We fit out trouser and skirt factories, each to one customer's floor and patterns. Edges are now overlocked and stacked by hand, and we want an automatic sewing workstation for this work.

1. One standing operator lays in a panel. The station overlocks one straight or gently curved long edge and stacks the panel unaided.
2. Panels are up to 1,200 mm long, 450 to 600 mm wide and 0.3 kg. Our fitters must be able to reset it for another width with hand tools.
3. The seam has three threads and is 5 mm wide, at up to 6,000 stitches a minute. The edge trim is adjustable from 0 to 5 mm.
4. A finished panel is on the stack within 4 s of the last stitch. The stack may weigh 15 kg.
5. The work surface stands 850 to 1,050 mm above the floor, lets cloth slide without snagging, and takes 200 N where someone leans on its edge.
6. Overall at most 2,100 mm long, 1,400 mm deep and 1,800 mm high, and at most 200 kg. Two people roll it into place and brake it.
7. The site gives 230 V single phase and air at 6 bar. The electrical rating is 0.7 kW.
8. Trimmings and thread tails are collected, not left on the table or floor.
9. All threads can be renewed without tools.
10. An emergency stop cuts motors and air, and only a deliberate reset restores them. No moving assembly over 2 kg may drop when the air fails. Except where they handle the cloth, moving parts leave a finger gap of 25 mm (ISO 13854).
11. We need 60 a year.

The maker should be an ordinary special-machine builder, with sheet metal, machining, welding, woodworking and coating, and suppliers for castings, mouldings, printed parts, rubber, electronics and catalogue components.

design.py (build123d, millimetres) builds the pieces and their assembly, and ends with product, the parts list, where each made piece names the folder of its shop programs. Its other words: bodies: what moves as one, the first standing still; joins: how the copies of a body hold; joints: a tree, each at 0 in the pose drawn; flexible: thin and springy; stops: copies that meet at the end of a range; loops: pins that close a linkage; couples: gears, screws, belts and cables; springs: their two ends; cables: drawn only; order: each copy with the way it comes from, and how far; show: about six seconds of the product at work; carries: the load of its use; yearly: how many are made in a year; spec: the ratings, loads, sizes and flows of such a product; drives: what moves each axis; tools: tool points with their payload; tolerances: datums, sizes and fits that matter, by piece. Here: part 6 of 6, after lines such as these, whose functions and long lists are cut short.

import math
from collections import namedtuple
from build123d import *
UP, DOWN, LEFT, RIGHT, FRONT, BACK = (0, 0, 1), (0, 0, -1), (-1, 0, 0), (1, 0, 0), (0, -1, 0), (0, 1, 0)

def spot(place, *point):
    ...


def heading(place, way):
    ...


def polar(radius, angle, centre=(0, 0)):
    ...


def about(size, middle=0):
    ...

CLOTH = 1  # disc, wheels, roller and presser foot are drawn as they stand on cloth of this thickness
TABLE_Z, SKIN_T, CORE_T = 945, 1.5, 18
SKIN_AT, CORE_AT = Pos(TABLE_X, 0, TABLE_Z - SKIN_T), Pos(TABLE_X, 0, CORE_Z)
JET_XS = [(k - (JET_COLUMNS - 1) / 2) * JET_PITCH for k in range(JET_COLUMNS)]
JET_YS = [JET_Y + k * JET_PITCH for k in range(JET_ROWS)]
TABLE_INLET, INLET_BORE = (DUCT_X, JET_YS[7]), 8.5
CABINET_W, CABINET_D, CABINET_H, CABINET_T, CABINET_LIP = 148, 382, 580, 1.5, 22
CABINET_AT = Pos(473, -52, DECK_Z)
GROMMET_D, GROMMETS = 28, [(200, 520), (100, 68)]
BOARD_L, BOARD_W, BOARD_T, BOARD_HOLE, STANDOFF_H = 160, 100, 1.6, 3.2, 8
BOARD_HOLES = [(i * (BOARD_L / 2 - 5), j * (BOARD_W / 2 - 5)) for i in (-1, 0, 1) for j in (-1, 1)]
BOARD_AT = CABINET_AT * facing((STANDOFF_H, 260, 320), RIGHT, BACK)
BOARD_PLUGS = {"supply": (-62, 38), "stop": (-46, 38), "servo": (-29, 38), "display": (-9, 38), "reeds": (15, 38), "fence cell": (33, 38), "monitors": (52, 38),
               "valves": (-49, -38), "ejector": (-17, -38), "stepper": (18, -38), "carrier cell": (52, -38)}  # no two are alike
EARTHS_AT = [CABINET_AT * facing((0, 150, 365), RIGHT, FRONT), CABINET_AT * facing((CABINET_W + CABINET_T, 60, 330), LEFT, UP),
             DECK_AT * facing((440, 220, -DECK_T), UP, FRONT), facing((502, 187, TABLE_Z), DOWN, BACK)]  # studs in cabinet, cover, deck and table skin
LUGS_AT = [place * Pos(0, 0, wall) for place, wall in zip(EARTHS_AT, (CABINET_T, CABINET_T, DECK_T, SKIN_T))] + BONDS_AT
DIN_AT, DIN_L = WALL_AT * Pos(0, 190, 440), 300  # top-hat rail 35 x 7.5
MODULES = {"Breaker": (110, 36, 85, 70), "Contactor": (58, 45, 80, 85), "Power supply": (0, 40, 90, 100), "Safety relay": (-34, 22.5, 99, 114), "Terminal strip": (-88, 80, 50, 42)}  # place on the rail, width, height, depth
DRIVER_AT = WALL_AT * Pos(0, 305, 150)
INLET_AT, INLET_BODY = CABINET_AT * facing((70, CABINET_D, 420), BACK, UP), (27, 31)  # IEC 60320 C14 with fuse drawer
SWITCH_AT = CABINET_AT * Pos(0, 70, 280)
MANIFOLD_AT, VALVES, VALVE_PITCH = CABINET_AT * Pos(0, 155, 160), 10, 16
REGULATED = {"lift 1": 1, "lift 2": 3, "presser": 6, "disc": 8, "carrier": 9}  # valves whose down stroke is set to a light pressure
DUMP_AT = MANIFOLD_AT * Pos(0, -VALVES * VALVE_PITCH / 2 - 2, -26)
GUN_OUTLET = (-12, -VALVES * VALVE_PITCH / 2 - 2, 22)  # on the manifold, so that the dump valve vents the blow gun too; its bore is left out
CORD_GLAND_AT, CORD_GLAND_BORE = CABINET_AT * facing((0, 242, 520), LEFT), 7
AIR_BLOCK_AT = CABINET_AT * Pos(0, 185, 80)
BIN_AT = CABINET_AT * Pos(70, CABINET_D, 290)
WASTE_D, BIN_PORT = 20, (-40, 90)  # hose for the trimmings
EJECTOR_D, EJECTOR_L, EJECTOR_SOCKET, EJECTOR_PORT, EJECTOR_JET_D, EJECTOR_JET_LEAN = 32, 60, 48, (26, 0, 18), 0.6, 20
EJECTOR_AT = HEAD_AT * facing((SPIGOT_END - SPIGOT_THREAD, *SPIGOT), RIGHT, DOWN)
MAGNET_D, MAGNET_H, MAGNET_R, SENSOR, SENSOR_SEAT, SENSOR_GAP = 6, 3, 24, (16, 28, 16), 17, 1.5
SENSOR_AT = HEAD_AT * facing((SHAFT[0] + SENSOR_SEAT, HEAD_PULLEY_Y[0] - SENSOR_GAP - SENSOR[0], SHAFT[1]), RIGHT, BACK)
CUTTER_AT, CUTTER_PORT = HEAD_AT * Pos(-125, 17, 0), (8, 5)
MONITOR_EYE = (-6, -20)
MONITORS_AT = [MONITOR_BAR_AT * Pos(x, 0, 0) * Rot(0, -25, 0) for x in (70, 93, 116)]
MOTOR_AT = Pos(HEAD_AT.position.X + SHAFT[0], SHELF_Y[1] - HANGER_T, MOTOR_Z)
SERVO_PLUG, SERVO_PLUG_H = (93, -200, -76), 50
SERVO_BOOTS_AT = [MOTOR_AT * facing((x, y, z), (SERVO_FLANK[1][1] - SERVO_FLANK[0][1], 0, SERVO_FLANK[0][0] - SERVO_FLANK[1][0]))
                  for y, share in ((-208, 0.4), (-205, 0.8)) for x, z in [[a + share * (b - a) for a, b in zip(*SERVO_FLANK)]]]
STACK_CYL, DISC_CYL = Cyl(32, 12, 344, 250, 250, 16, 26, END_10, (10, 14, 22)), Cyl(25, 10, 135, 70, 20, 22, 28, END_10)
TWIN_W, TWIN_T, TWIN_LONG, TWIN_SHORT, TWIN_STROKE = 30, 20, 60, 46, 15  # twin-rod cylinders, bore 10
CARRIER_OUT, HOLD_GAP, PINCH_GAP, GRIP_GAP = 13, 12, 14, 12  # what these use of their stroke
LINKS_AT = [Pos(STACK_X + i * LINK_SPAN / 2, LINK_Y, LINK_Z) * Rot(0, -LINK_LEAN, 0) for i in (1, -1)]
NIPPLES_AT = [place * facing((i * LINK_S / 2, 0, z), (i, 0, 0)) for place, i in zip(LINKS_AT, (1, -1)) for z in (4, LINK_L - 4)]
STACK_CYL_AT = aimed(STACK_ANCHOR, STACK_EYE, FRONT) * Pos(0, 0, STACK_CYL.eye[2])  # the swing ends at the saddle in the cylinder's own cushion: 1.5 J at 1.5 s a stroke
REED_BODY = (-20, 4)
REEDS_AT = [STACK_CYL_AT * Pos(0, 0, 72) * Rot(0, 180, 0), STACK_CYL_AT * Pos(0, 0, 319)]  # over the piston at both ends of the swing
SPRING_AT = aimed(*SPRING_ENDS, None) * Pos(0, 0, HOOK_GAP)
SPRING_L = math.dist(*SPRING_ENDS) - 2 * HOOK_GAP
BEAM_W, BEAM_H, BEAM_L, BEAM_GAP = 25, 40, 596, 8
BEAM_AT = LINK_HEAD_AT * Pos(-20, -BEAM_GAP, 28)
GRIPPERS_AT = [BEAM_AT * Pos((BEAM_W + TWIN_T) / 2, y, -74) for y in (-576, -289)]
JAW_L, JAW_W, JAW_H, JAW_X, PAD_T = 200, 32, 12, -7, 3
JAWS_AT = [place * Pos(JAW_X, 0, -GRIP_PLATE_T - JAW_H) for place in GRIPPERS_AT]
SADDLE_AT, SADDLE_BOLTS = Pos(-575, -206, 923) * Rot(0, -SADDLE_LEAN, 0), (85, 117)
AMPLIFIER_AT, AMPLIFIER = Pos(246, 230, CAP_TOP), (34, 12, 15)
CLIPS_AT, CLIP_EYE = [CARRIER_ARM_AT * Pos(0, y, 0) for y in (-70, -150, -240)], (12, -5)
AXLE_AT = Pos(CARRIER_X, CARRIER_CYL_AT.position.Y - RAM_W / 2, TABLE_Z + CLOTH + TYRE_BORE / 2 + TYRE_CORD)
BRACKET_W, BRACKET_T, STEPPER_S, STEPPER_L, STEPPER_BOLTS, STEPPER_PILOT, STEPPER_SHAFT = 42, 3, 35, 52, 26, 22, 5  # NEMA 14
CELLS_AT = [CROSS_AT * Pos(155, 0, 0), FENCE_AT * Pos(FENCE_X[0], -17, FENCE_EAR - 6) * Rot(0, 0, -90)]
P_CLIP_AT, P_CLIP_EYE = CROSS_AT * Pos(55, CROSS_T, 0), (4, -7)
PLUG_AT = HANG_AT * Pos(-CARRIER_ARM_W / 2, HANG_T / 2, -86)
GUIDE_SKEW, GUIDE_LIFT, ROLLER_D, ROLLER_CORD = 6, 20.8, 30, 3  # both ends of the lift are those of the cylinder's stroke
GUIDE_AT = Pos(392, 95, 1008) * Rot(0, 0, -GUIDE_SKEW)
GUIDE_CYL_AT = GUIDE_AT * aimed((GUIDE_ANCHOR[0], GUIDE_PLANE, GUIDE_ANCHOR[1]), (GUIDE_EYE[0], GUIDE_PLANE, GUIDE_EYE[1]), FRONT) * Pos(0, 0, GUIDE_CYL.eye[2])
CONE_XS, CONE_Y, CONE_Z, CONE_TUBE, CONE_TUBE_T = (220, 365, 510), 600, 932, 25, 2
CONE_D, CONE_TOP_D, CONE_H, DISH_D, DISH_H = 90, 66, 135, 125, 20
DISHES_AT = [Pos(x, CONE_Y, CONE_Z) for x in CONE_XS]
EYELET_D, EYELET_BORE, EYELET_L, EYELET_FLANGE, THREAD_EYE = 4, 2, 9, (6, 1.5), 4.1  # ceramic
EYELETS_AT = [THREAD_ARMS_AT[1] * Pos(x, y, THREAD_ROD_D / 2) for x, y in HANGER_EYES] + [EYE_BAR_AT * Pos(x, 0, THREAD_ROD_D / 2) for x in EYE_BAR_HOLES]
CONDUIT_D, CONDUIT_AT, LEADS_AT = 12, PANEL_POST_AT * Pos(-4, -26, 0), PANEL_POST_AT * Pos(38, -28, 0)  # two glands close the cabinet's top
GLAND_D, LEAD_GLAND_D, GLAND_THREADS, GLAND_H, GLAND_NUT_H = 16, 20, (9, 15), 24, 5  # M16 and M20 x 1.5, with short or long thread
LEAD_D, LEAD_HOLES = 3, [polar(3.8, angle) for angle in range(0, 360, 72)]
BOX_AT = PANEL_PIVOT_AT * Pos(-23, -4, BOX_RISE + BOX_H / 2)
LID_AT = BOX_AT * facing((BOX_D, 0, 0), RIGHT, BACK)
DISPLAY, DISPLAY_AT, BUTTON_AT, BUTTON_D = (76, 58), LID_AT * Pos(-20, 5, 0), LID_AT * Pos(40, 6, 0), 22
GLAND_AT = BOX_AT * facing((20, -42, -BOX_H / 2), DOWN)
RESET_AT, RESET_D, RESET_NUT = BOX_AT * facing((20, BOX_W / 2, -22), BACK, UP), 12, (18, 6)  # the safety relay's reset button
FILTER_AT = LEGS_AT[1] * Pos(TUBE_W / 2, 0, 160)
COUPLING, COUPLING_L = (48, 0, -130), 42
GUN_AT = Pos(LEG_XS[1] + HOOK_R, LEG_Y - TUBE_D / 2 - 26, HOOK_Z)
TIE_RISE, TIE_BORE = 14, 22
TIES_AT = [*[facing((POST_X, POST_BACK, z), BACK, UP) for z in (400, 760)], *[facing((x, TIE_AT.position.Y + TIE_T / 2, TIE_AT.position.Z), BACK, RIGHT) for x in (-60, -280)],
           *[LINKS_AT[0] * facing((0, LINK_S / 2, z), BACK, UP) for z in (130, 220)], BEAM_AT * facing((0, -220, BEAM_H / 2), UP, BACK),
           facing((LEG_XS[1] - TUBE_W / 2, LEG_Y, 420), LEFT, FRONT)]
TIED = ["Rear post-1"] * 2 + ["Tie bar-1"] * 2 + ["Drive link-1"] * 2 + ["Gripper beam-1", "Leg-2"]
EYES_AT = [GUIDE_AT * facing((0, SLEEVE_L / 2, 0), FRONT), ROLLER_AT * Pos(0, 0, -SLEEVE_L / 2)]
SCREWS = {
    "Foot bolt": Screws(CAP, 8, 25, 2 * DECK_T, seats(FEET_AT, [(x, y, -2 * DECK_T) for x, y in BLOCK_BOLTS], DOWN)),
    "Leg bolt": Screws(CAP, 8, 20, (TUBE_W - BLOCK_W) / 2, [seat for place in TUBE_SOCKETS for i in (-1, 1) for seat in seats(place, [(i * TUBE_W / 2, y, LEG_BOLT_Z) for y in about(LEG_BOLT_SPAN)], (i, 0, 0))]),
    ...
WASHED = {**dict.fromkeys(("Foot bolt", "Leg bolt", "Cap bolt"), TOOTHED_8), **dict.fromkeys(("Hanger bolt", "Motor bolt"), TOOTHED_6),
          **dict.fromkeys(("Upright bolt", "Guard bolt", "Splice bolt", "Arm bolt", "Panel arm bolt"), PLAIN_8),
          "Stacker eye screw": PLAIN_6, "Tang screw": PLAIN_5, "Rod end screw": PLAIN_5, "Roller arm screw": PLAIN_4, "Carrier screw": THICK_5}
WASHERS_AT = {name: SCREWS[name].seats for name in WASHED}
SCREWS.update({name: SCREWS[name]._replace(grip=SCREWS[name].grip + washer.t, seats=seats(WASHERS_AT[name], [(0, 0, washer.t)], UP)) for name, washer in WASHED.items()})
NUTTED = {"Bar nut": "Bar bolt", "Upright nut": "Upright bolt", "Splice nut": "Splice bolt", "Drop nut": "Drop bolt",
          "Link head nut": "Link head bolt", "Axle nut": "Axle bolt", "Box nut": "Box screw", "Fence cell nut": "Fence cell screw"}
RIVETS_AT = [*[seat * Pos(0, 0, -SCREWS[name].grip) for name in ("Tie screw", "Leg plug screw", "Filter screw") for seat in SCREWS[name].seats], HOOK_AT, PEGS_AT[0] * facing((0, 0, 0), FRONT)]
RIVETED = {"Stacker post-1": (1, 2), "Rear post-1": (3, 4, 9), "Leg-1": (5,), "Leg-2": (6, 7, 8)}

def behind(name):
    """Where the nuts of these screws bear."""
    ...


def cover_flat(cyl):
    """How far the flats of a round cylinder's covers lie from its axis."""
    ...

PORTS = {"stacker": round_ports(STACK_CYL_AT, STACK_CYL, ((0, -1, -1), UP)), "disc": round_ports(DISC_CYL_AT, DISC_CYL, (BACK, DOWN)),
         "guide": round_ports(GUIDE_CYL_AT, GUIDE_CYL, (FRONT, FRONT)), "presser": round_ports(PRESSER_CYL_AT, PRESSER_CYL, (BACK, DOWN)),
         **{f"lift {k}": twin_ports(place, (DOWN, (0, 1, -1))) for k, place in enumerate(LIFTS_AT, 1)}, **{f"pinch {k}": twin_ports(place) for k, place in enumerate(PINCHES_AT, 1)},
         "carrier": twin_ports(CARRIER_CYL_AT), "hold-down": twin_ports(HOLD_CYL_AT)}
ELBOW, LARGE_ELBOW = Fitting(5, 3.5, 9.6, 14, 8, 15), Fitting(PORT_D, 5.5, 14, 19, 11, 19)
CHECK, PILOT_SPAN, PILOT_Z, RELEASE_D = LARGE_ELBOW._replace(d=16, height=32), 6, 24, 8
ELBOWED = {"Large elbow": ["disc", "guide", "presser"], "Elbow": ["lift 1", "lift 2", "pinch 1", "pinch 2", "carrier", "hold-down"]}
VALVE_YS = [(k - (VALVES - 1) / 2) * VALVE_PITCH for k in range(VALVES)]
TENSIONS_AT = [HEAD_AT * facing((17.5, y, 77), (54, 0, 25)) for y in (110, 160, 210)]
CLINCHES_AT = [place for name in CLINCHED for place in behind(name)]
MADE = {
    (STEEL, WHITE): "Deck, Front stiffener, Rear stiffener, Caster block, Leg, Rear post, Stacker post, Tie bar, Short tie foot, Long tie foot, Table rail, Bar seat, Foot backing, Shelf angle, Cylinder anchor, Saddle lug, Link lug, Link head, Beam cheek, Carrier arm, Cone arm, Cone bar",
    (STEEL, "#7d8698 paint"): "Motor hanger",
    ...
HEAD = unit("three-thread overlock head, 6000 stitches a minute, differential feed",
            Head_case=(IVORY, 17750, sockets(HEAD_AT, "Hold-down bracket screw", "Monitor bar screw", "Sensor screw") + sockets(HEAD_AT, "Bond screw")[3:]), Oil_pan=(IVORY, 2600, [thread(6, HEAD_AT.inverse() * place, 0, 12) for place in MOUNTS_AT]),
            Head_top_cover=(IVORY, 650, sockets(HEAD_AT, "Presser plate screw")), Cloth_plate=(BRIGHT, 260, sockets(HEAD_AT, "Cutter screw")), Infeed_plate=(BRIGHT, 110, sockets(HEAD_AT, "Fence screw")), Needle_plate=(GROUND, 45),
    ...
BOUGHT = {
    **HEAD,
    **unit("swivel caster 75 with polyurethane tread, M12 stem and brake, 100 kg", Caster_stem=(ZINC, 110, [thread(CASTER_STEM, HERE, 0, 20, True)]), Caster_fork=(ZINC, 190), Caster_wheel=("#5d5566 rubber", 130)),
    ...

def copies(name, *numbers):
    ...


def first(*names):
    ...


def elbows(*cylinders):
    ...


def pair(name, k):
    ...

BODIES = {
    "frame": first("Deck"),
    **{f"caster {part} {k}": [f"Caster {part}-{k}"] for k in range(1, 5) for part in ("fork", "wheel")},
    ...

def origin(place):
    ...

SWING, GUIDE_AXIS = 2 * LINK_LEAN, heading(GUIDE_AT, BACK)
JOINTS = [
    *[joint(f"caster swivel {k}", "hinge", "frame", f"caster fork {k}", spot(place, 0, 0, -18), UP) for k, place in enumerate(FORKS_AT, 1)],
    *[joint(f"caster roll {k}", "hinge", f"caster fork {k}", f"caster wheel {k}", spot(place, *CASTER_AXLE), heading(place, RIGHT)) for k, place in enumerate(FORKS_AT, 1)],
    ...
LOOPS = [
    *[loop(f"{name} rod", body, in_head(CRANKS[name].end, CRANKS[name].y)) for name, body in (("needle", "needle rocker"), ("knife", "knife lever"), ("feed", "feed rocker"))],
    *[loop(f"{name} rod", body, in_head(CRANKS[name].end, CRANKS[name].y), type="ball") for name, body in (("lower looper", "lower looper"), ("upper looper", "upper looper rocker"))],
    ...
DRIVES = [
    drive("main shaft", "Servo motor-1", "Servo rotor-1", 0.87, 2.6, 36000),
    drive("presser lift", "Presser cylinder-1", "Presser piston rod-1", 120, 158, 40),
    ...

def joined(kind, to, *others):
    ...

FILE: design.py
# Welds are MIG fillets, on stainless and aluminium TIG.
JOINS = [
    *joined("weld", "Deck-1", *first("Front stiffener", "Rear stiffener", "Foot backing"), *copies("Caster block", 1, 2, 3, 4), *pair("Saddle lug", 1)),
    *[[f"Table rail-{k}", f"Leg-{k}", "weld"] for k in (1, 2)], ["Bar seat-1", "Table rail-1", "weld"], ["Foot backing-1", "Front stiffener-1", "weld"], *joined("weld", "Tie bar-1", *first("Short tie foot", "Long tie foot")),
    *joined("weld", "Rear post-1", *first("Shelf angle", "Cylinder anchor", "Cone arm")), ["Cone bar-1", "Cone arm-1", "weld"],
    *joined("weld", "Rim half-1", *copies("Rim tab", 1, 2, 3, 4)), *joined("weld", "Rim half-2", *copies("Rim tab", 5, 6, 7, 8)),
    ["Guard foot-1", "Guard knee-1", "weld"], *joined("weld", "Guard rail-1", "Guard post-1", "Guard drop-1"), ["Beam cheek-1", "Link head-1", "weld"],
    *joined("glue", "Table skin-1", "Table core-1", "Reflector strip-1"), ["Table air inlet-1", "Table core-1", "glue"], *joined("glue", "Saddle-1", *pair("Saddle strip", 1)), ["Disc foam-1", "Disc plate-1", "glue"],
    *[[f"{rubber}-{k}", f"{metal}-{k}", "glue"] for rubber, metal in (("Gripper pad", "Gripper jaw"), ("Blade sole", "Gripper blade")) for k in (1, 2)],
    *joined("press", "Drive link-1", *copies("Link bush", 1, 2, 3, 4)), *joined("press", "Guide link-1", *copies("Link bush", 5, 6, 7, 8)),
    *joined("press", "Idler wheel-1", *pair("Idler outer ring", 1)), *joined("press", "Disc hub-1", *pair("Disc outer ring", 1)),
    *joined("press", "Cabinet-1", *copies("Clinch nut", *range(1, len(CLINCHES_AT) + 1)), *copies("Board standoff", *range(1, len(BOARD_HOLES) + 1)), *copies("Gear nut", *range(1, 7)), "Earth stud-1"),
    ["Rim plug-1", "Rim half-2", "press"], ["Tube plug-1", "Cone arm-1", "press"], ["Tube plug-2", "Cone bar-1", "press"],
    *[join for copy, numbers in RIVETED.items() for join in joined("crimp", copy, *copies("Rivet nut", *numbers))],  # set by a bulge behind the wall, drawn as bought
    *[[f"Cable tie-{k}", copy, "glue"] for k, copy in enumerate(TIED, 1)], ["Earth stud-2", "Cabinet cover-1", "press"],
    *joined("snap", "Top-hat rail-1", *first(*MODULES)),
    *joined("clamp", "Disc cylinder-1", *first("Disc arm", "Clamp cap")), ["Table insert-1", "Table core-1", "rests"], ["Earth stud-3", "Deck-1", "press"], ["Earth stud-4", "Table skin-1", "press"],
    *joined("press", "Beam cheek-1", *pair("Beam dowel", 1)), *joined("press", "Lever hanger-1", *pair("Hanger dowel", 1)), *joined("press", "Cylinder hanger-1", *pair("Hanger dowel", 2)),
    *joined("glue", "Thread hanger-1", *copies("Thread eyelet", 1, 2, 3)), *joined("glue", "Eye bar-1", *copies("Thread eyelet", 4, 5, 6)),
    ["Pulley magnet-1", "Main shaft-1", "glue"], ["Type plate-1", "Cabinet-1", "glue"],
    *[[f"Thread cone-{k}", f"Cone dish-{k}", "rests"] for k in (1, 2, 3)], ["Blow gun-1", "Eye bolt-1", "linked"],  # the gun's open hook only hangs in the eye
]


def put(names, way=None, travel=40):
    names = [names] if isinstance(names, str) else names
    return {"put": [name if name[0] == "@" or name[-1].isdigit() else f"{name}-1" for name in names], **({"from": way, "travel": travel} if way else {})}


def along_axes(names, places, travel):
    """Steps that bring each copy in along the z axis of its place; those of one direction go together."""
    ways = {}
    for name, place in zip(names, places):
        ways.setdefault(tuple(round(v, 6) + 0 for v in heading(place, UP)), []).append(name)
    return [put(group, way, travel) for way, group in ways.items()]


def fasten(name, *numbers):
    """Steps for these screws, and for their washers and nuts."""
    numbers = numbers or range(1, len(SCREWS[name].seats) + 1)
    steps = along_axes(copies(f"{name} washer", *numbers), [WASHERS_AT[name][k - 1] for k in numbers], 4) if name in WASHED else []
    steps += along_axes(copies(name, *numbers), [SCREWS[name].seats[k - 1] for k in numbers], SCREWS[name].length + 4)
    for nut in (nut for nut, bolt in NUTTED.items() if bolt == name):
        steps += along_axes(copies(nut, *numbers), [behind(name)[k - 1] for k in numbers], SCREWS[name].length - SCREWS[name].grip + 2)
    return steps


def fit_elbows(*cylinders):
    return along_axes(elbows(*cylinders), [port for name in cylinders for port in PORTS[name]], 8)


def pivot(k):
    """Steps for an eye's sleeve and its screw."""
    return [put(f"Eye sleeve-{k}", heading(EYES_AT[k - 1], UP), 14), *fasten("Eye screw", k)]


def group(name, steps, way, travel):
    return [{"group": name, "steps": steps}, put(f"@{name}", way, travel)]


def bushed(link_name, k):
    """Steps for link k, with its bushes, grease nipples and lower sleeve."""
    return [put(link_name), put(copies("Link bush", 4 * k - 3, 4 * k - 1), FRONT, 20), put(copies("Link bush", 4 * k - 2, 4 * k), BACK, 20),
            put(pair("Grease nipple", k), heading(NIPPLES_AT[2 * k - 1], UP), 10), put(f"Pivot sleeve-{k}", BACK)]


def earthed(k):
    """Steps for an earth lug, and for the stud and nut or the screw that holds it."""
    way, stud = heading(LUGS_AT[k - 1], UP), k <= len(EARTHS_AT)
    lug = [put(f"Earth lug-{k}", way, 16), put(f"Earth lock washer-{k}", way, 16)]
    return [put(f"Earth stud-{k}", heading(LUGS_AT[k - 1], DOWN), 16), *lug, put(f"Earth nut-{k}", way, 16)] if stud else [*lug, *fasten("Bond screw", k - len(EARTHS_AT))]


def gripper(k):
    return [put([f"Lift cylinder-{k}", f"Lift ram-{k}"]), put(f"Gripper plate-{k}", DOWN), put(f"Gripper jaw-{k}", DOWN), *fasten("Jaw screw", 2 * k - 1, 2 * k), put(f"Gripper pad-{k}", DOWN),
            put([f"Short cylinder-{k}", f"Short ram-{k}"], UP, 80), *fasten("Pinch screw", 2 * k - 1, 2 * k), put(f"Gripper blade-{k}", LEFT, 70), put(f"Blade sole-{k}", DOWN), *fasten("Blade screw", 2 * k - 1, 2 * k), *fit_elbows(f"lift {k}", f"pinch {k}")]


def tabbed(k):
    return [put(f"Rim half-{k}"), put(copies("Rim tab", *range(4 * k - 3, 4 * k + 1)), DOWN)]


def clinch(copy, place):
    """A clinch nut comes in through the cabinet's open side."""
    x, y, _ = spot(CABINET_AT.inverse() * place, 0, 0, 10)
    return {"put": [copy], "path": [tuple(10 * v for v in heading(place, UP)), (0, CABINET_D / 2 - y, 0), (CABINET_W + 20 - x, 0, 0)]}


def laid_in(name):
    """An endless belt is laid over its slackened pulleys, which "wound" stands for"""
    return {"put": [name], "in_place": "wound"}


GUIDE_FRONT = heading(GUIDE_AT, FRONT)
ORDER = [
    put("Deck"), put("Foot backing", DOWN, 70), put(["Front stiffener", "Rear stiffener", *copies("Caster block", 1, 2, 3, 4)], DOWN, 70), put(pair("Saddle lug", 1), UP), *earthed(3),
    *[put([f"Caster {part}-{k}" for part in ("stem", "fork", "wheel")], DOWN) for k in range(1, 5)],
    put(copies("Post block", 1, 2, 3, 4), UP), *fasten("Foot bolt"),
    *[step for k in (1, 2) for step in group(f"leg {k}", [put(f"Leg-{k}"), put(f"Table rail-{k}", UP, 100), *[put("Bar seat", BACK)] * (k == 1)], UP, 60)],
    *group("rear post", [put("Rear post"), put(["Shelf angle", "Cylinder anchor"], RIGHT), put("Cone arm", BACK), put("Cone bar", RIGHT)], UP, 60),
    put("Stacker post", UP, 60), put(["Post block-5", "Pivot block"], UP, 60), *fasten("Leg bolt"), *along_axes(copies("Rivet nut", *range(1, len(RIVETS_AT) + 1)), RIVETS_AT, 16),
    *group("tie bar", [put("Tie bar"), put("Short tie foot", LEFT), put("Long tie foot", RIGHT)], FRONT, 110), *fasten("Tie screw"), *fasten("Leg plug screw"),
    *group("cabinet", [put("Cabinet"), *[clinch(f"Clinch nut-{k}", place) for k, place in enumerate(CLINCHES_AT, 1)],
                       put(copies("Gear nut", 1, 2, 3, 4), LEFT, 10), *[clinch(f"Gear nut-{k}", behind("Gear screw")[k - 1]) for k in (5, 6)], put(copies("Board standoff", *range(1, len(BOARD_HOLES) + 1)), LEFT, 12),
                       put("Earth stud", LEFT, 16), put("Earth lug", RIGHT, 150), put("Earth lock washer", RIGHT, 150), put("Earth nut", RIGHT, 150), put(pair("Grommet", 1), LEFT, 10), put("Cord gland", LEFT), put("Gland nut-2", RIGHT, 150),
                       put(["Top-hat rail", "Stepper driver", "Control board"], RIGHT, 150), put("Mains inlet", BACK), *fasten("Gear screw"), *fasten("Board screw"),
                       put(list(MODULES), RIGHT, 150), put(["Manifold", "Valve bank", "Dump valve", *copies("Port regulator", *range(1, len(REGULATED) + 1))], LEFT), put(["Main switch", "Ejector block"], LEFT), *fasten("Wall screw", 1, 2, 3, 4, 5, 6), put("Type plate", FRONT)], UP, 100),
    *fasten("Cabinet bolt"), put("Head shelf", FRONT, 10), *fasten("Shelf bolt"), *fasten("Angle bolt"),
    put(["Long conduit gland", "Lead gland"], UP, 20), *[{"put": [nut], "path": [(0, 0, -10), (150, 0, 0)]} for nut in ("Gland nut-3", "Lead gland nut-1")], *earthed(5), *earthed(6), *earthed(7),
    put([*pair("Table prop", 1), "Panel post"], UP), *fasten("Prop bolt"), *fasten("Post bolt"),
    *group("cover", [put("Cabinet cover"), *earthed(2)], RIGHT, 40), *fasten("Cover screw"),
    put(copies("Mount shim", 1, 2, 3, 4), UP), *group("head", [put([*first(*[name for name in HEAD if name not in ("Thread tension", "Main shaft bush")]), *copies("Thread tension", 1, 2, 3), *pair("Main shaft bush", 1)]),  # it comes complete
                    put(copies("Head mount", 1, 2, 3, 4), DOWN), put("Chain cutter", FRONT, 6), *fasten("Cutter screw"), put("Fence", UP), *group("fence lid", [put("Fence lid"), put("Photocell-2", LEFT), *fasten("Fence cell screw")], UP, 60), *fasten("Fence screw"),
                    {"put": ["Pulley magnet-1"], "path": [(0, -4, 0), (0, 0, 30)]}, put("Needle sensor", RIGHT), *fasten("Sensor screw"), put("Waste ejector", RIGHT, 15), *earthed(8)], UP, 250),
    *fasten("Mount screw"), put("Motor hanger", BACK, 80), *fasten("Hanger bolt"),
    {"put": [*first("Servo motor", "Servo rotor", "Servo drive", "Servo plug"), *pair("Drive boot", 1)], "path": [(0, 0, -100), (-70, 0, 0), (0, -800, 0)]}, *fasten("Motor bolt"),
    {"put": ["Belt guard back-1"], "path": [(0, 90, 0), (0, 0, -50), (0, 200, 0)]}, put("Motor pulley", BACK), *fasten("Pulley set screw"),
    laid_in("Drive belt-1"), {"put": ["Belt guard-1"], "path": [(0, 88, 0), (0, 0, -50), (0, 200, 0)]}, *fasten("Belt guard screw"), *fasten("Belt guard top screw"), put("Waste bin", BACK), *fasten("Wall screw", 7, 8),
    put("Support bar", UP),
    *group("table", [put("Table core"), put("Table skin", UP), *fasten("Table screw"), *earthed(4), put("Reflector strip", UP), put("Table air inlet", DOWN),
                     *group("left rim", tabbed(1), LEFT, 80), *group("right rim", tabbed(2), RIGHT, 80), *fasten("Tab screw"),
                     put("Stop pin", UP), put("Stop washer", DOWN), *fasten("Stop bolt"), put("Stop buffer", UP), put("Rim plug", BACK)], UP, 150),
    *[{"put": copies("Rail screw", *range(k, k + 4)), "path": [(0, 0, -100), (side, 0, 0)]} for k, side in ((1, -600), (5, 400))], *fasten("Prop screw"), *fasten("Bar bolt"),
    put("Monitor bar", RIGHT), *fasten("Monitor bar screw"), put(copies("Thread monitor", 1, 2, 3), FRONT, 15), *fasten("Monitor screw"),
    put("Stay", BACK, 30), *fasten("Stay screw"),
    *group("drive link", [*bushed("Drive link", 1), put("Link lug", heading(LINKS_AT[0], RIGHT)), *fasten("Lug screw"), put("Spring peg-2", BACK)], UP, 500),
    put("Pivot washer-1", DOWN), put("Pivot spacer", DOWN), *fasten("Pivot bolt"),
    *group("stacker cylinder", [put([*first("Stacker cylinder", "Stacker piston rod"), *pair("Reed switch", 1)]), put("Rod nut-2", heading(STACK_CYL_AT, UP), 25), put("Stacker rod end", heading(STACK_CYL_AT, UP), 25),
                                put(pair("Stacker sleeve", 1), BACK, 20)], UP, 600), *fasten("Stacker eye screw"),
    put(first("Check valve", "Release button"), FRONT, 8), {"put": ["Check valve-2", "Release button-2"], "path": [(0, -20, 0), (60, 0, 0), (0, -800, 0)]},
    *group("guide link", bushed("Guide link", 2), LEFT, 300), put("Pivot washer-2", FRONT, 10), *fasten("Guide pivot bolt"),
    put(pair("Pivot sleeve", 2), FRONT), *group("link head", [put("Link head"), put("Beam cheek", FRONT), put(pair("Beam dowel", 1), LEFT, 25)], FRONT, 40), put(pair("Pivot washer", 2), BACK, 10), *fasten("Link head bolt"),
    put("Spring peg-1", FRONT), {"put": ["Stacker spring-1"], "path": [(0, 0, 45), (-30, 0, 0), (0, 600, 0)]},  # it is stretched and hooked on by hand
    put("Gripper beam", RIGHT), *fasten("Cheek bolt"), *[step for k in (1, 2) for step in group(f"gripper {k}", gripper(k), RIGHT, 100)], *fasten("Lift screw"),
    put(pair("Saddle upright", 1), UP, 80), *fasten("Upright bolt"), *group("saddle", [put("Saddle"), put("Saddle strip-1", heading(SADDLE_AT, UP)), put("Saddle strip-2", heading(SADDLE_AT, DOWN))], heading(SADDLE_AT, RIGHT), 40), *fasten("Saddle screw"),
    *group("lower guard", [put("Guard knee"), put("Guard foot", BACK)], LEFT, 40), *fasten("Guard bolt"),
    *group("upper guard", [put("Guard rail"), put(["Guard post", "Guard drop"], DOWN)], LEFT, 100), *fasten("Splice bolt"), *fasten("Drop bolt"),
    *group("presser", [put("Presser plate"), put(["Presser cylinder", "Presser piston rod"], UP, 110), put("Nose nut-2", DOWN, 100), put("Presser stop", DOWN, 50), put("Small rod nut-2", DOWN, 25), put("Small rod end-2", DOWN, 25),
                       *fit_elbows("presser")], FRONT, 90), *fasten("Presser plate screw"),
    put("Hold-down bracket", LEFT), *fasten("Hold-down bracket screw"),
    *group("hold-down", [put(["Short cylinder-3", "Short ram-3"]), put("Hold-down pad", DOWN), *fasten("Hold-down pad screw"), *fit_elbows("hold-down")], FRONT, 40), *fasten("Hold-down screw"),
    *group("cap", [put("Cap plate"), put("Mast", UP), *fasten("Mast bolt")], UP, 40), *fasten("Cap bolt"),
    *group("disc arm", [put("Disc arm"), put(["Disc cylinder", "Disc piston rod"], RIGHT), put("Clamp cap", RIGHT), *fasten("Clamp screw"), *fit_elbows("disc"),
                        put("Disc steady", DOWN, 75), put("Nose nut-1", DOWN, 70), put("Rod nut", DOWN, 25), put("Disc yoke", DOWN, 20), put("Guide rod", UP, 140), *fasten("Guide rod screw"),
                        *group("disc", [put("Disc hub"), *[put([f"Disc outer ring-{k}", f"Disc inner ring-{k}"], UP, 20) for k in (1, 2)], put("Disc plate", UP), *fasten("Hub screw"),
                                        put("Disc spindle", UP), *fasten("Spindle screw"), put("Disc foam", DOWN)], DOWN, 20)], FRONT, 200),
    put("Carrier arm", FRONT, 200), *fasten("Arm bolt"), put("Photocell amplifier", UP), *fasten("Amplifier screw"),
    *[step for k, name in enumerate(("Lever hanger", "Cylinder hanger"), 1) for step in (*group(name.lower(), [put(name), put(pair("Hanger dowel", k), UP, 12)], DOWN, 12), *fasten(f"{name} screw"))],
    {"group": "guide lever", "steps": [put("Guide lever"), put("Roller arm", GUIDE_AXIS), *fasten("Roller arm screw"), put("Roller leaf", heading(GUIDE_AT, LEFT)), *fasten("Leaf screw"),
                                       *group("roller", [put("Guide roller"), put("Roller tyre", GUIDE_AXIS, 10)], GUIDE_AXIS, 40), *pivot(2), put("Roller nut", GUIDE_FRONT, 10)]},
    {"put": ["@guide lever"], "path": [(0, 0, 8), tuple(90 * v for v in GUIDE_FRONT)]}, *pivot(1),
    *group("guide cylinder", [put(["Guide cylinder", "Guide piston rod"]), put("Small rod nut", heading(GUIDE_CYL_AT, UP), 25), put("Small rod end", heading(GUIDE_CYL_AT, UP), 25),
                              put(["Tang sleeve", "Rod end sleeve"], GUIDE_AXIS, 20), *fit_elbows("guide")], GUIDE_FRONT, 40), *fasten("Tang screw"), *fasten("Rod end screw"), put(copies("Lead clip", 1, 2, 3), DOWN), *fasten("Clip screw"),
    put("Carrier hanger", FRONT), *fasten("Hanger screw"), put("Motor plug", LEFT), *fasten("Plug screw"), put("Backing plate", FRONT), *fasten("Jack screw"),
    *group("carrier", [put("Carrier bracket"), put(["Stepper motor", "Stepper rotor"], FRONT), *fasten("Stepper screw"), put("Wheel arm", BACK), *fasten("Wheel arm screw"), put("End plate", FRONT), *fasten("End plate screw"),
                       *group("drive wheel", [put("Drive wheel"), put("Carrier tyre-1", BACK, 15)], BACK, 30), *fasten("Wheel set screw"), put("Idler spacer", BACK),
                       *group("idler", [put("Idler wheel"), *[put([f"Idler outer ring-{k}", f"Idler inner ring-{k}"], BACK, 15) for k in (2, 1)], put("Carrier tyre-2", BACK, 15)], BACK, 30), *fasten("Axle bolt"), *fasten("End pinch screw"),
                       laid_in("Round belt-1"), put(["Carrier cylinder", "Carrier ram"], UP), *fasten("Bracket screw"), *fit_elbows("carrier")], FRONT, 80), *fasten("Carrier screw"),
    put("Cross bar", RIGHT), *fasten("Cross bar screw"), put("Photocell-1", FRONT), *fasten("Photocell screw"), put("P clip", BACK, 10), *fasten("P clip screw"),
    put("Mast clamp-1", UP, 340), put("Mast clamp-2", UP, 50), *fasten("Mast set screw"), put("Thread guide arm", RIGHT), put("Thread hanger", BACK), put("Knuckle", DOWN), put("Eye bar", RIGHT), *fasten("Rod set screw"), put(copies("Thread eyelet", *range(1, len(EYELETS_AT) + 1)), UP, 12),
    put("Tube plug-1", BACK), put("Tube plug-2", RIGHT), put(copies("Cone dish", 1, 2, 3), UP), put(copies("Dish nut", 1, 2, 3), DOWN, 12), put(copies("Thread cone", 1, 2, 3), UP, 110),
    put("Panel arm", UP), *fasten("Panel arm bolt"),
    *group("panel", [put("Panel box"), put("Panel bracket", heading(BOX_AT, DOWN)), *fasten("Box screw"), put("Conduit gland", heading(BOX_AT, DOWN)), put("Gland nut", heading(BOX_AT, UP), 10),
                     put("Reset button", heading(RESET_AT, UP), 25), put("Reset nut", heading(RESET_AT, DOWN), 20),
                     *group("lid", [put("Panel lid"), put("Display", heading(LID_AT, DOWN)), *fasten("Display screw"), put(["Stop switch", "Stop button"], heading(LID_AT, UP)), put("Stop switch nut", heading(LID_AT, DOWN))], heading(LID_AT, UP), 50),
                     *fasten("Lid screw")], heading(BOX_AT, UP), 40), *fasten("Tilt screw"),
    *along_axes(copies("Cable tie", *range(1, len(TIES_AT) + 1)), TIES_AT, 20), put("Beam tie", UP), *fasten("Beam tie screw"), put(["Filter regulator", "Regulator knob"], RIGHT), *fasten("Filter screw"), put("Eye bolt", FRONT), {"put": first("Blow gun", "Hose coupling"), "path": [[0, 0, 8], [90, 0, 0]]},
    put("Table insert", UP, 10),
]

Way = namedtuple("Way", "body point way", defaults=[None])
TUBE, SHEATH, EARTH = 4, "#15151a plastic", "#8fb52a plastic"


def cable(d, *through, finish=SHEATH):
    """Through points of the frame, or Ways of any body; where no direction is given it runs on smoothly."""
    ways = [step if isinstance(step, Way) else Way("frame", step) for step in through]
    points = [Vector(step.point) for step in ways]
    chords = [(b - a).normalized() for a, b in zip(points, points[1:])]
    return {"d": d, "finish": finish, "through": [[step.body, tuple(point), tuple(Vector(step.way or a + b).normalized())] for step, point, a, b in zip(ways, points, chords[:1] + chords, chords + chords[-1:])]}


def strand(route, k):
    """The k-th lead of a tied bundle that follows route."""
    ways = [step if isinstance(step, Way) else Way("frame", step) for step in route]
    (u, v), side, steps = polar(0.6 * TUBE * math.sqrt(k + 0.5), 137.5 * k), Vector(1, 2, 3), []
    for step, (_, point, way) in zip(ways, cable(0, *ways)["through"]):
        side = (side - Vector(way) * side.dot(Vector(way))).normalized()
        steps.append(Way(step.body, tuple(Vector(point) + side * u + Vector(way).cross(side) * v)))
    return steps


def on(body, place, *points):
    return [Way(body, spot(place, *point)) for point in points]


def start(point, way, body="frame"):
    return Way(body, point, way)


def into(point, way, body="frame"):
    """The end of a lead at a socket that looks along way."""
    return Way(body, point, tuple(-Vector(way)))


def board_plug(name):
    return spot(BOARD_AT, *BOARD_PLUGS[name], BOARD_T + 7)


def from_board(name):
    return [start(board_plug(name), RIGHT), tuple(Vector(board_plug(name)) + (22, 0, math.copysign(14, BOARD_PLUGS[name][1])))]


def terminal(name, end, aside=0):
    """A terminal at the upper (1) or lower (-1) end of a unit on the rail."""
    y, _, height, depth = MODULES[name]
    return spot(DIN_AT, 0.5 * depth, y + aside, end * height / 2)


def through_grommet(which, k):
    return strand([spot(CABINET_AT, x, *GROMMETS[which]) for x in (14, -14)], k)


def at_lug(k):
    """The end of an earth lead in lug k."""
    return into(spot(LUGS_AT[k - 1], 16, 0, 2), heading(LUGS_AT[k - 1], RIGHT))


def at_boot(k):
    return [into(spot(SERVO_BOOTS_AT[k - 1], 0, 0, z), heading(SERVO_BOOTS_AT[k - 1], UP)) for z in (22, 0)]


def through_gland(k):
    """Lead k on its way up through the cabinet's top."""
    return [start(spot(LEADS_AT, *LEAD_HOLES[k], z), UP) for z in (-GLAND_THREADS[1] - 10, GLAND_H + 3)]


def pilot_tube(side):
    """From the tee of one check valve to the pilot port of the other."""
    ports, body = PORTS["stacker"], "stacker barrel"
    mouths = [min((spot(port, 2 - CHECK.reach, y, PILOT_Z) for y in about(PILOT_SPAN)), key=lambda point: side * point[2]) for port in ports]
    run = on(body, STACK_CYL_AT, *[(cover_flat(STACK_CYL) + PILOT_Z - 6, 28 - side * PILOT_SPAN / 2, z) for z in (70, 250)])
    return cable(TUBE, start(mouths[0], heading(ports[0], LEFT), body), *run, into(mouths[1], heading(ports[1], LEFT), body))


def air_tube(valve, side, cylinder, body, route, *tail):
    """From a valve's port along a bundle to a cylinder's elbow."""
    mouth, port = spot(MANIFOLD_AT, -60, VALVE_YS[valve], (-18, -4)[side]), PORTS[cylinder][side]
    fitting = ELBOW if cylinder in ELBOWED["Elbow"] else LARGE_ELBOW
    return cable(TUBE, start(mouth, LEFT), *strand(route, 2 * (valve % 5) + side), *tail, into(spot(port, fitting.reach - 2, 0, fitting.rise), heading(port, RIGHT), body))


def coil_hose():
    """The blow gun's spiral hose hangs in a U beside the filter."""
    spine = Spline((668, -318, 462), (676, -318, 360), (690, -318, 270), (700, -312, 215), (722, -275, 178), (742, -238, 215), (746, -232, 270), (744, -232, 360), (728, -232, 462))
    count = COIL_TURNS * 6
    steps = []
    for k in range(count + 1):
        centre, along = spine @ (k / count), spine % (k / count)
        side = along.cross(Vector(1, 2, 0).cross(Vector(UP)).cross(along)).normalized()
        u, v = polar(COIL_R, 60 * k + 150)
        steps.append(tuple(centre + side * u + along.cross(side) * v))
    return steps


COIL_R, COIL_TURNS = 39, 38
TIE_EYES = [spot(place, 0, 0, TIE_RISE) for place in TIES_AT]
TO_HEAD = [(372, 150, 326), (335, 170, 322), (275, 232, 268), (205, 320, 224), (150, 366, 232), (114, 362, 310), *TIE_EYES[:2], (141, 362, 880), (143, 360, 1000), (160, 348, 1082), (180, 300, 1108), (184, 235, 1108)]
TO_STACKER = [(388, 62, 345), (402, 80, 415), (440, 104, 475), (450, 108, 570), (434, 102, 634), (335, 100, 636), (255, 112, 622), (200, 165, 622), (170, 192, 652)]
TO_GRIPPERS = [(152, 180, 712), (112, 196, 772), (70, 240, 778), (72, 335, 740), (110, 380, 660), (114, 382, 570), (92, 368, 520), (40, 326, 511), *TIE_EYES[2:4], (-370, 316, 510), (-430, 336, 520),
               *on("drive link", LINKS_AT[0], (-14, 84, 22), (-14, 66, 70)), *[Way("drive link", eye) for eye in TIE_EYES[4:6]], *on("drive link", LINKS_AT[0], (10, 29, 270), (50, 26, 375), (48, 20, 505), (42, 12, 607)),
               *on("beam", BEAM_AT, (20, 22, 34), (0, -36, TIE_RISE + BEAM_H / 2), (0, -120, 38)), Way("beam", TIE_EYES[6])]
TO_CARRIER = [(187, 120, 1118), (188, -240, 1122)]
UNDER_ARM = [(200, 186, 1105), (235, 168, 1104)]
CABINET_TOP = [spot(CONDUIT_AT, 0, 0, z) for z in (-45, -GLAND_THREADS[1], GLAND_H)]


def gripper_tubes(k):
    """Four tubes go down over the beam's sides to gripper k."""
    y, beam, hand = GRIPPERS_AT[k - 1].position.Y - BEAM_AT.position.Y - TWIN_W / 2 - ELBOW.rise, "beam", f"gripper {k}"
    tails = {("lift", 0): [(4, 45, 33), (22, 6, 20)], ("lift", 1): [(-6, 40, 32), (-19, 8, 12), (-16, 2, -22)], ("pinch", 0): [(-8, 50, 31), (-19, 16, 10), (-17, 7, -20)], ("pinch", 1): [(-10, 30, 30), (-19, -8, 10), (-21, -6, -16)]}
    return [air_tube(2 * k - 1 + (name == "pinch"), side, f"{name} {k}", hand if name == "pinch" else beam, TO_STACKER + TO_GRIPPERS, *on(beam, BEAM_AT * Pos(0, y, 0), *tail)) for (name, side), tail in tails.items()]


def threads_of(k):
    """Sewing thread k runs from its cone over the hanger, through the eye bar and its monitor, to its tension; its way on to needle or looper is left out"""
    eyes = [spot(DISHES_AT[k], 0, -CONE_TOP_D / 2, DISH_H + CONE_H - 4), spot(EYELETS_AT[k], 0, 0, -EYELET_L), spot(EYELETS_AT[k + 3], 0, 0, EYELET_FLANGE[1]),
            spot(EYELETS_AT[k + 3], 0, 0, -EYELET_L), spot(MONITORS_AT[k], 8, MONITOR_EYE[0], 12), spot(MONITORS_AT[k], 8, *MONITOR_EYE), spot(TENSIONS_AT[k], 0, 8, 9)]
    return [cable(0.4, a, b, finish="#b8bcc2 plastic") for a, b in zip(eyes, eyes[1:]) if math.dist(a, b) > EYELET_L + EYELET_FLANGE[1] + 1]


# Rails and leads; a sheathed lead of several cores is one cable, and plugs are left out
# 230 V, 4 A: inlet with fuse -> main switch -> breaker 6 A -> power supply, and -> contactor -> servo drive -> servo motor (550 W, with its encoder). The needle sensor goes to the drive.
# Earth: inlet -> terminal strip -> cabinet, cover, deck (on to legs and posts by toothed washers) and shelf -> head and table skin, each lead in a lug of its own; the drive's cord carries its own.
# 24 V, 2.5 A from the power supply, over the terminal strip to the control board: display 0.13 A, sensors 0.15 A; and to the safety relay, 0.08 A.
# The safety relay watches both contacts of the stop button and the contactor's mirror contact; it closes again only when the reset button is pressed.
# 24 V behind its contacts: contactor coil and dump valve 0.18 A; over the board, valves 0.42 A, ejector and blow valve 0.08 A, stepper driver 0.8 A -> stepper motor.
# The button thus cuts the motors and dumps the air; the stacker's check valves close and hold it where it is, its valve centres, and the air comes back softly.
# The button on each check valve lets that side's air out: the stacker can then be pushed by hand, and is vented for service.
# 5 V, 30 mA from the board's regulator: controller with its crystal, and the display's RS-232 driver. Outputs to the servo drive: sew, and jog from the display. Inputs: two reed switches, three thread monitors, pressure switch, safety relay, the servo's needle signal.
# Air, 6 bar, from the shop's hose at the filter's back: filter regulator -> dump valve -> manifold -> ten cylinders (the chain cutter works with the hold-down), and -> ejector block -> chain suction, waste ejector and, by its regulator, the table (186 jets: 180 l/min at 0.05 bar); manifold -> blow gun.
# Down strokes: presser 1.5 bar (30 N at the foot), grippers 1 bar (20 N), disc and carrier 0.5 bar (10 to 20 N); the guide's leaf spring gives 1.7 N.
CABLES = [
    cable(6, start(spot(INLET_AT, 0, 0, -24), FRONT), (575, 280, 570), (592, 200, 500), (560, 50, 462), into(spot(SWITCH_AT, 0, 0, 5), RIGHT)),
    cable(6, start(spot(SWITCH_AT, 0, 0, -5), RIGHT), (565, 55, 450), (575, 200, 490), (530, 248, 530), into(terminal("Breaker", -1), DOWN)),
    cable(5, start(terminal("Breaker", 1, -8), UP), (512, 220, 678), into(terminal("Contactor", 1, 8), UP)),
    cable(5, start(terminal("Breaker", 1, 8), UP), (524, 232, 670), (532, 170, 674), into(terminal("Power supply", 1), UP)),
    cable(3, start(spot(INLET_AT, 0, 8, -24), FRONT), (585, 280, 620), (595, 120, 670), (530, 85, 672), into(terminal("Terminal strip", 1, 30), UP), finish=EARTH),
    cable(3, start(terminal("Terminal strip", -1, 10), DOWN), (486, 64, 550), at_lug(1), finish=EARTH),
    cable(3, start(terminal("Terminal strip", -1, -26), DOWN), (510, 20, 520), (560, 0, 500), (596, 4, 545), at_lug(2), finish=EARTH),
    cable(3, start(terminal("Terminal strip", -1, -18), DOWN), (502, 36, 480), (506, 40, 290), *through_grommet(1, 5), (440, 80, 200), (440, 160, 180), at_lug(3), finish=EARTH),
    cable(3, start(terminal("Terminal strip", 1, -20), UP), (510, 70, 700), (548, 190, 690), *through_gland(3), (556, 220, 808), (545, 206, 790), at_lug(5), finish=EARTH),
    cable(3, start(at_lug(6).point, BACK), (492, 212, 763), (466, 242, 770), (440, 257, 786), at_lug(8), finish=EARTH),
    cable(3, start(at_lug(7).point, BACK), (514, 206, 768), (498, 220, 820), (492, 226, 880), (500, 222, 928), at_lug(4), finish=EARTH),
    cable(4, start(terminal("Power supply", -1), DOWN), (518, 120, 546), (500, 92, 556), into(terminal("Terminal strip", -1, 30), DOWN)),
    cable(4, start(terminal("Terminal strip", -1, -10), DOWN), (510, 66, 545), (530, 120, 528), into(board_plug("supply"), RIGHT)),
    cable(3, start(terminal("Terminal strip", 1, 10), UP), (505, 76, 684), into(terminal("Safety relay", 1, -7), UP)),
    cable(4, start(terminal("Safety relay", -1, 6), DOWN), (528, 128, 542), (521, 170, 542), into(terminal("Contactor", -1, -14), DOWN)),
    cable(4, *from_board("stop"), (535, 135, 528), into(terminal("Safety relay", -1, -4), DOWN)),
    cable(3, start(spot(SENSOR_AT, 3, 0, SENSOR[2]), RIGHT), (372, 432, 893), (410, 430, 880), (458, 438, 790), (456, 420, 690), (440, 330, 590), into(spot(MOTOR_AT, 110, -110, -81), UP)),
    cable(CORD_GLAND_BORE, start(terminal("Contactor", -1, 6), DOWN), (545, 204, 548), (572, 204, 600), (552, 196, 682), *[start(spot(CORD_GLAND_AT, 0, 0, z), LEFT) for z in (-14, 26)], (426, 196, 660), (428, 215, 590), into(spot(MOTOR_AT, 118, -200, -81), UP)),
    cable(5, *from_board("servo"), (560, 186, 556), (566, 188, 610), (548, 168, 674), *through_grommet(0, 3), (420, 170, 672), (398, 215, 640), into(spot(MOTOR_AT * Pos(SERVO_PLUG), -5, 0, SERVO_PLUG_H), UP)),
    cable(8, start(spot(MOTOR_AT, -58, -195, -27), LEFT), (218, 230, 560), (222, 225, 520), (240, 226, 494), *at_boot(1)),
    cable(6, start(spot(MOTOR_AT, -45, -175, -52), (-1, 0, -1)), (240, 250, 515), (238, 240, 470), (248, 233, 443), *at_boot(2), finish="#55565a plastic"),
    *[cable(2.5, *from_board("reeds"), (575, 190, 556), (596, 176, 640), (565, 150, 706), *through_grommet(0, 3 + k), *strand([(425, 110, 652), (335, 100, 648), (255, 112, 634), (205, 190, 600), (172, 195, 502), (94, 195, 461), (6, 195, 489), (-53, 195, 575), (-63, 198, 645)], 0),
            *on("stacker barrel", place, (14 * side, -27, -50)), into(spot(place, 0, -STACK_CYL.bore / 2 - 5, REED_BODY[0]), heading(place, DOWN), "stacker barrel")) for k, (place, side) in enumerate(zip(REEDS_AT, (-1, 1)), 1)],
    cable(6, *from_board("valves"), (530, 120, 380), (525, 60, 272), *through_grommet(1, 0), (432, 16, 252), (430, -4, 308), into(spot(MANIFOLD_AT, -38, -VALVES * VALVE_PITCH / 2, 15), FRONT)),
    cable(5, start(terminal("Contactor", -1, -18), DOWN), (550, 150, 530), (552, 110, 380), (532, 52, 262), *through_grommet(1, 1), (448, 22, 236), into(spot(DUMP_AT, -16, -14, -44), DOWN)),
    cable(4, *from_board("ejector"), (540, 140, 370), (535, 65, 268), *through_grommet(1, 2), (444, 64, 238), into(spot(AIR_BLOCK_AT, -30, -39, -10), FRONT)),
    cable(4, *from_board("stepper"), (522, 253, 390), into(spot(DRIVER_AT, 14, 0, 28), UP)),
    cable(4, start(spot(DRIVER_AT, 14, -10, -28), DOWN), (505, 200, 250), (520, 75, 240), *through_grommet(1, 3), (412, 72, 262), (385, 130, 305), *strand(TO_HEAD + TO_CARRIER, 10), (187, -308, 1095), into(spot(PLUG_AT, -13, 0, 6), UP)),

    *[cable(1.6, start(spot(PLUG_AT, -13, 4 - 2.5 * k, -28), DOWN), (170 - k, -372, 992 + k), Way("carrier", (176, -402 - 2 * k, 976 + k)), into(spot(AXLE_AT, -STEPPER_S / 2 - 9, -30 - 3 * k, 0), LEFT, "carrier"), finish=f"{colour} plastic")
      for k, colour in enumerate(("#c0281e", "#e8e8e0", "#2f9a6a", "#15151a"))],
    cable(5, *from_board("carrier cell"), (545, 170, 370), (540, 75, 264), *through_grommet(1, 4), (406, 72, 260), (378, 130, 303), *strand(TO_HEAD, 11), (186, 206, 1122), (196, 200, 1141), (228, 204, 1149), into(spot(AMPLIFIER_AT, 0, -AMPLIFIER[1] / 2, 9), FRONT)),
    cable(3, start(spot(AMPLIFIER_AT, AMPLIFIER[0] / 2, 0, 9), RIGHT), (274, 210, 1146), (266, 160, 1138), (258, 70, 1134), (257, 10, 1112), *[start(spot(place, CLIP_EYE[0], y, CLIP_EYE[1]), FRONT) for place in CLIPS_AT for y in (10, -10)],
          (258, -305, 1100), (264, -350, 1055), *[start(spot(P_CLIP_AT, x, *P_CLIP_EYE), RIGHT) for x in (-6, 6)], (338, -382, 1011), (362, -391, 1007), into(spot(CELLS_AT[0], -15, -6, -10), LEFT)),
    cable(CONDUIT_D, start(spot(GLAND_AT, 0, 0, 0), heading(GLAND_AT, UP)), spot(GLAND_AT, 0, 0, 26), (620, 186, 994), (582, 204, 1003), (546, 222, 1013), (523, 234, 975), into(spot(CONDUIT_AT, 0, 0, GLAND_H), UP), into(origin(CONDUIT_AT), UP)),
    *[cable(5, *lead, *strand(CABINET_TOP, 0), (523, 234, 975), (546, 222, 1013), (582, 204, 1003), (620, 186, 994), spot(GLAND_AT, 0, 0, 26), spot(GLAND_AT, 0, 0, -10), *way)
      for lead, way in (([*from_board("display"), (580, 230, 560), (580, 234, 660)], [spot(DISPLAY_AT, -10, -25, -18)]),
                        ([start(terminal("Safety relay", 1, 2), UP), (540, 140, 692), (532, 215, 690)], [spot(BUTTON_AT, -34, -38, -24), spot(BUTTON_AT, 0, -10, -24)]))],  # sheathed, of four cores and of six
    *[cable(2, spot(BUTTON_AT, -6, -8, y - 24), spot(RESET_AT, 4, y, -34), into(spot(RESET_AT, 0, y, -20), heading(RESET_AT, DOWN))) for y in about(5)],  # two cores of that lead go on to the reset button
    cable(3, *from_board("fence cell"), (586, 244, 560), (580, 236, 660), *through_gland(0), (570, 234, 860), (577, 230, 940), (561, 230, 972), (528, 222, 1000), (470, 192, 1002), (410, 194, 1002), (392, 192, 988), into(spot(CELLS_AT[1], -15, -6, -5), BACK)),
    *[cable(2.5, *from_board("monitors"), (592, 256, 560), (574, 238, 660), *through_gland(k), (536, 218, 840), (508, 218, 900), (508, 228, 985), spot(place, 0, 6, 24), into(spot(place, 0, -6, 7), heading(place, UP)))
      for k, place in zip((1, 2, 4), MONITORS_AT)],
    air_tube(0, 0, "stacker", "stacker barrel", TO_STACKER[:-1], (160, 196, 645)),
    air_tube(0, 1, "stacker", "stacker barrel", TO_STACKER, (138, 186, 712), *on("stacker barrel", STACK_CYL_AT, (29, 38, 150), (29, 36, 350), (29, 18, 378))),
    pilot_tube(1), pilot_tube(-1), *gripper_tubes(1), *gripper_tubes(2),
    air_tube(5, 0, "hold-down", "frame", TO_HEAD[:-1], (176, 250, 1062), (163, 196, 1017)), air_tube(5, 1, "hold-down", "frame", TO_HEAD[:-1], (170, 255, 1050), (160, 205, 992)),
    cable(TUBE, start(spot(MANIFOLD_AT, -60, VALVE_YS[5], -18), LEFT), *strand(TO_HEAD[:-1], 0), (182, 240, 1062), (200, 188, 1040), (232, 186, 1000), into(spot(CUTTER_AT, *CUTTER_PORT, 12), UP)),  # its tee at the valve is left out
    air_tube(6, 0, "presser", "frame", TO_HEAD, *UNDER_ARM, (266, 148, 1112), (272, 122, 1134)), air_tube(6, 1, "presser", "frame", TO_HEAD, (200, 190, 1100), (240, 166, 1099), (285, 120, 1108)),
    air_tube(7, 0, "guide", "guide barrel", TO_HEAD, (190, 150, 1108), (215, 80, 1102), (262, 74, 1096)), air_tube(7, 1, "guide", "guide barrel", TO_HEAD, (186, 150, 1104), (212, 72, 1106), (280, 66, 1112), (318, 68, 1108)),
    air_tube(8, 0, "disc", "frame", TO_HEAD, (186, 120, 1106), (230, 20, 1106), (285, -70, 1140), (322, -96, 1160)), air_tube(8, 1, "disc", "frame", TO_HEAD, (182, 120, 1102), (232, 12, 1102), (290, -75, 1132), (338, -104, 1122), (367, -100, 1090)),
    air_tube(9, 0, "carrier", "frame", TO_HEAD + TO_CARRIER, (184, -370, 1116), (208, -404, 1084), (238, -402, 1073)), air_tube(9, 1, "carrier", "frame", TO_HEAD + TO_CARRIER, (180, -372, 1108), (206, -408, 1066), (238, -404, 1047)),
    cable(8, start(spot(FILTER_AT, 32, -21, 0), FRONT), (652, -266, 362), (628, -276, 455), (572, -270, 544), (498, -190, 606), (446, -90, 655), (452, -10, 610), (420, -25, 470), (444, -42, 345), into(spot(DUMP_AT, -12, -28, 6), FRONT)),
    cable(8, start(spot(MANIFOLD_AT, -12, 82, -20), BACK), (458, 222, 282), into(spot(AIR_BLOCK_AT, -14, 39, 2), BACK)),
    cable(8, start(spot(AIR_BLOCK_AT, -30, -39, 12), FRONT), (428, 10, 272), (408, -36, 360), (404, -40, 520), (428, -60, 640), (398, -100, 700), (338, -100, 782), (274, -92, 852), into(spot(CORE_AT, *TABLE_INLET, -16), DOWN)),
    cable(8, start(spot(CUTTER_AT, -11, 0, 7), LEFT), (190, 205, 945), (186, 200, 890), (205, 120, 835), (300, 70, 790), (350, 90, 715), (440, 185, 620), (463, 206, 540), (464, 212, 380), (444, 232, 280), into(spot(AIR_BLOCK_AT, -36, 39, 12), BACK)),
    cable(8, start(spot(AIR_BLOCK_AT, -26, 39, -16), BACK), (425, 290, 255), (388, 385, 360), (392, 392, 480), (420, 390, 505), into(spot(BIN_AT, -100, 60, -2), UP)),
    cable(6, start(spot(AIR_BLOCK_AT, -44, 39, 2), BACK), (446, 236, 262), (464, 300, 310), (465, 335, 470), (465, 390, 620), (468, 438, 720), (466, 422, 800), (458, 290, 830), (458, 210, 840),
          into(spot(EJECTOR_AT, EJECTOR_PORT[0] - 6, *EJECTOR_PORT[1:]), DOWN)),
    cable(WASTE_D, *[start(spot(EJECTOR_AT, 0, 0, z), RIGHT) for z in (EJECTOR_SOCKET, EJECTOR_L)], (570, 196, 888), (618, 256, 858), (612, 345, 815), (572, 410, 720), (520, 420, 600), into(spot(BIN_AT, *BIN_PORT, -2), UP), finish="#8a8d94 plastic"),
    cable(8, start(spot(MANIFOLD_AT, *GUN_OUTLET), FRONT), (457, -45, 360), (490, -120, 385), start(TIE_EYES[7], FRONT), (568, -290, 445), (594, -338, 458), *coil_hose(), (692, -275, 555), into(spot(GUN_AT * Pos(COUPLING), 0, 0, -COUPLING_L), DOWN), finish="#f0301c plastic"),
    *[length for k in range(len(CONE_XS)) for length in threads_of(k)],
]

product = {
    "name": "Automatic sewing workstation with overlock head and swing stacker",
    "yearly": 60,
    "pieces": {**{name: {"folder": name.lower().replace(" ", "_").replace("-", "_"), "material": material, "finish": finish, **({"flexible": True} if name == "Roller leaf" else {})}
                  for (material, finish), names in MADE.items() for name in names.split(", ")}, **BOUGHT},
    "bodies": BODIES,
    "joins": JOINS,
    # Each pair of dowel holes is reamed through both pieces, screwed together with the beam level and the hangers at their skew
    "tolerances": {"together": [["Gripper beam", "Beam cheek"], ["Carrier arm", "Cylinder hanger"], ["Disc arm", "Lever hanger"]]},
    "joints": JOINTS,
    "loops": LOOPS,
    "couples": [{"follows": "servo rotor", "drive": "main shaft", "between": ["Motor pulley-1", "Main shaft-1"], "belt": "Drive belt-1"},
                {"follows": "idler wheel", "drive": "carrier wheel", "between": ["Idler wheel-1", "Drive wheel-1"], "belt": "Round belt-1"}],
    "stops": [{"joint": "stacker swing", "at": SWING, "between": ["Gripper beam-1", "Stop buffer-1"]}],
    "springs": [{"copy": "Stacker spring-1", "from": ["frame", spot(SPRING_AT, 0, 0, 0)], "to": ["drive link", spot(SPRING_AT, 0, 0, SPRING_L)]}],
    "drives": DRIVES,
    "tools": [{"on": f"Gripper pad-{k}", "at": spot(place, 0, 0, -PAD_T), "payload_kg": 0.15} for k, place in enumerate(JAWS_AT, 1)],
    "cables": CABLES,
    "order": ORDER,
    "carries": [{"on": ["Saddle-1"], "newtons": 150}],
    "show": [
        {"move": {"presser lift": 3.3, "edge guide lift": GUIDE_LIFT, "disc lift": DISC_CYL.out, "carrier lift": CARRIER_OUT}, "seconds": 0.4},
        {"move": {"presser lift": 0, "edge guide lift": 0, "carrier lift": 0}, "seconds": 0.4},
        {"move": {"main shaft": 1440, "carrier wheel": -360, "guide roller": 660}, "seconds": 1.2, "steady": True},
        {"move": {"disc lift": 0, "carrier lift": CARRIER_OUT}, "seconds": 0.3},
        {"move": {"main shaft": 2880, "disc turn": 120, "stacker swing": SWING}, "seconds": 1.5},
        {"move": {"hold-down": HOLD_GAP - CLOTH, "disc lift": DISC_CYL.out, "gripper lift 1": GRIP_GAP, "gripper lift 2": GRIP_GAP}, "seconds": 0.3},
        {"move": {"gripper pinch 1": PINCH_GAP - 2 * CLOTH, "gripper pinch 2": PINCH_GAP - 2 * CLOTH}, "seconds": 0.3},
        {"move": {"hold-down": 0, "gripper lift 1": 0, "gripper lift 2": 0}, "seconds": 0.3},
        {"move": {"stacker swing": 0}, "seconds": 1.5},
        {"move": {"gripper pinch 1": 0, "gripper pinch 2": 0}, "seconds": 0.3},
    ],
    "spec": {"grams": 155000,
             "volts": 230, "watts": 700,
             "flows": [{"of": "air", "bar": 0.05, "in": spot(CORE_AT, *TABLE_INLET, 4), "out": spot(SKIN_AT, JET_XS[9], JET_YS[7], SKIN_T / 2), "bore": 0.5}]},
}
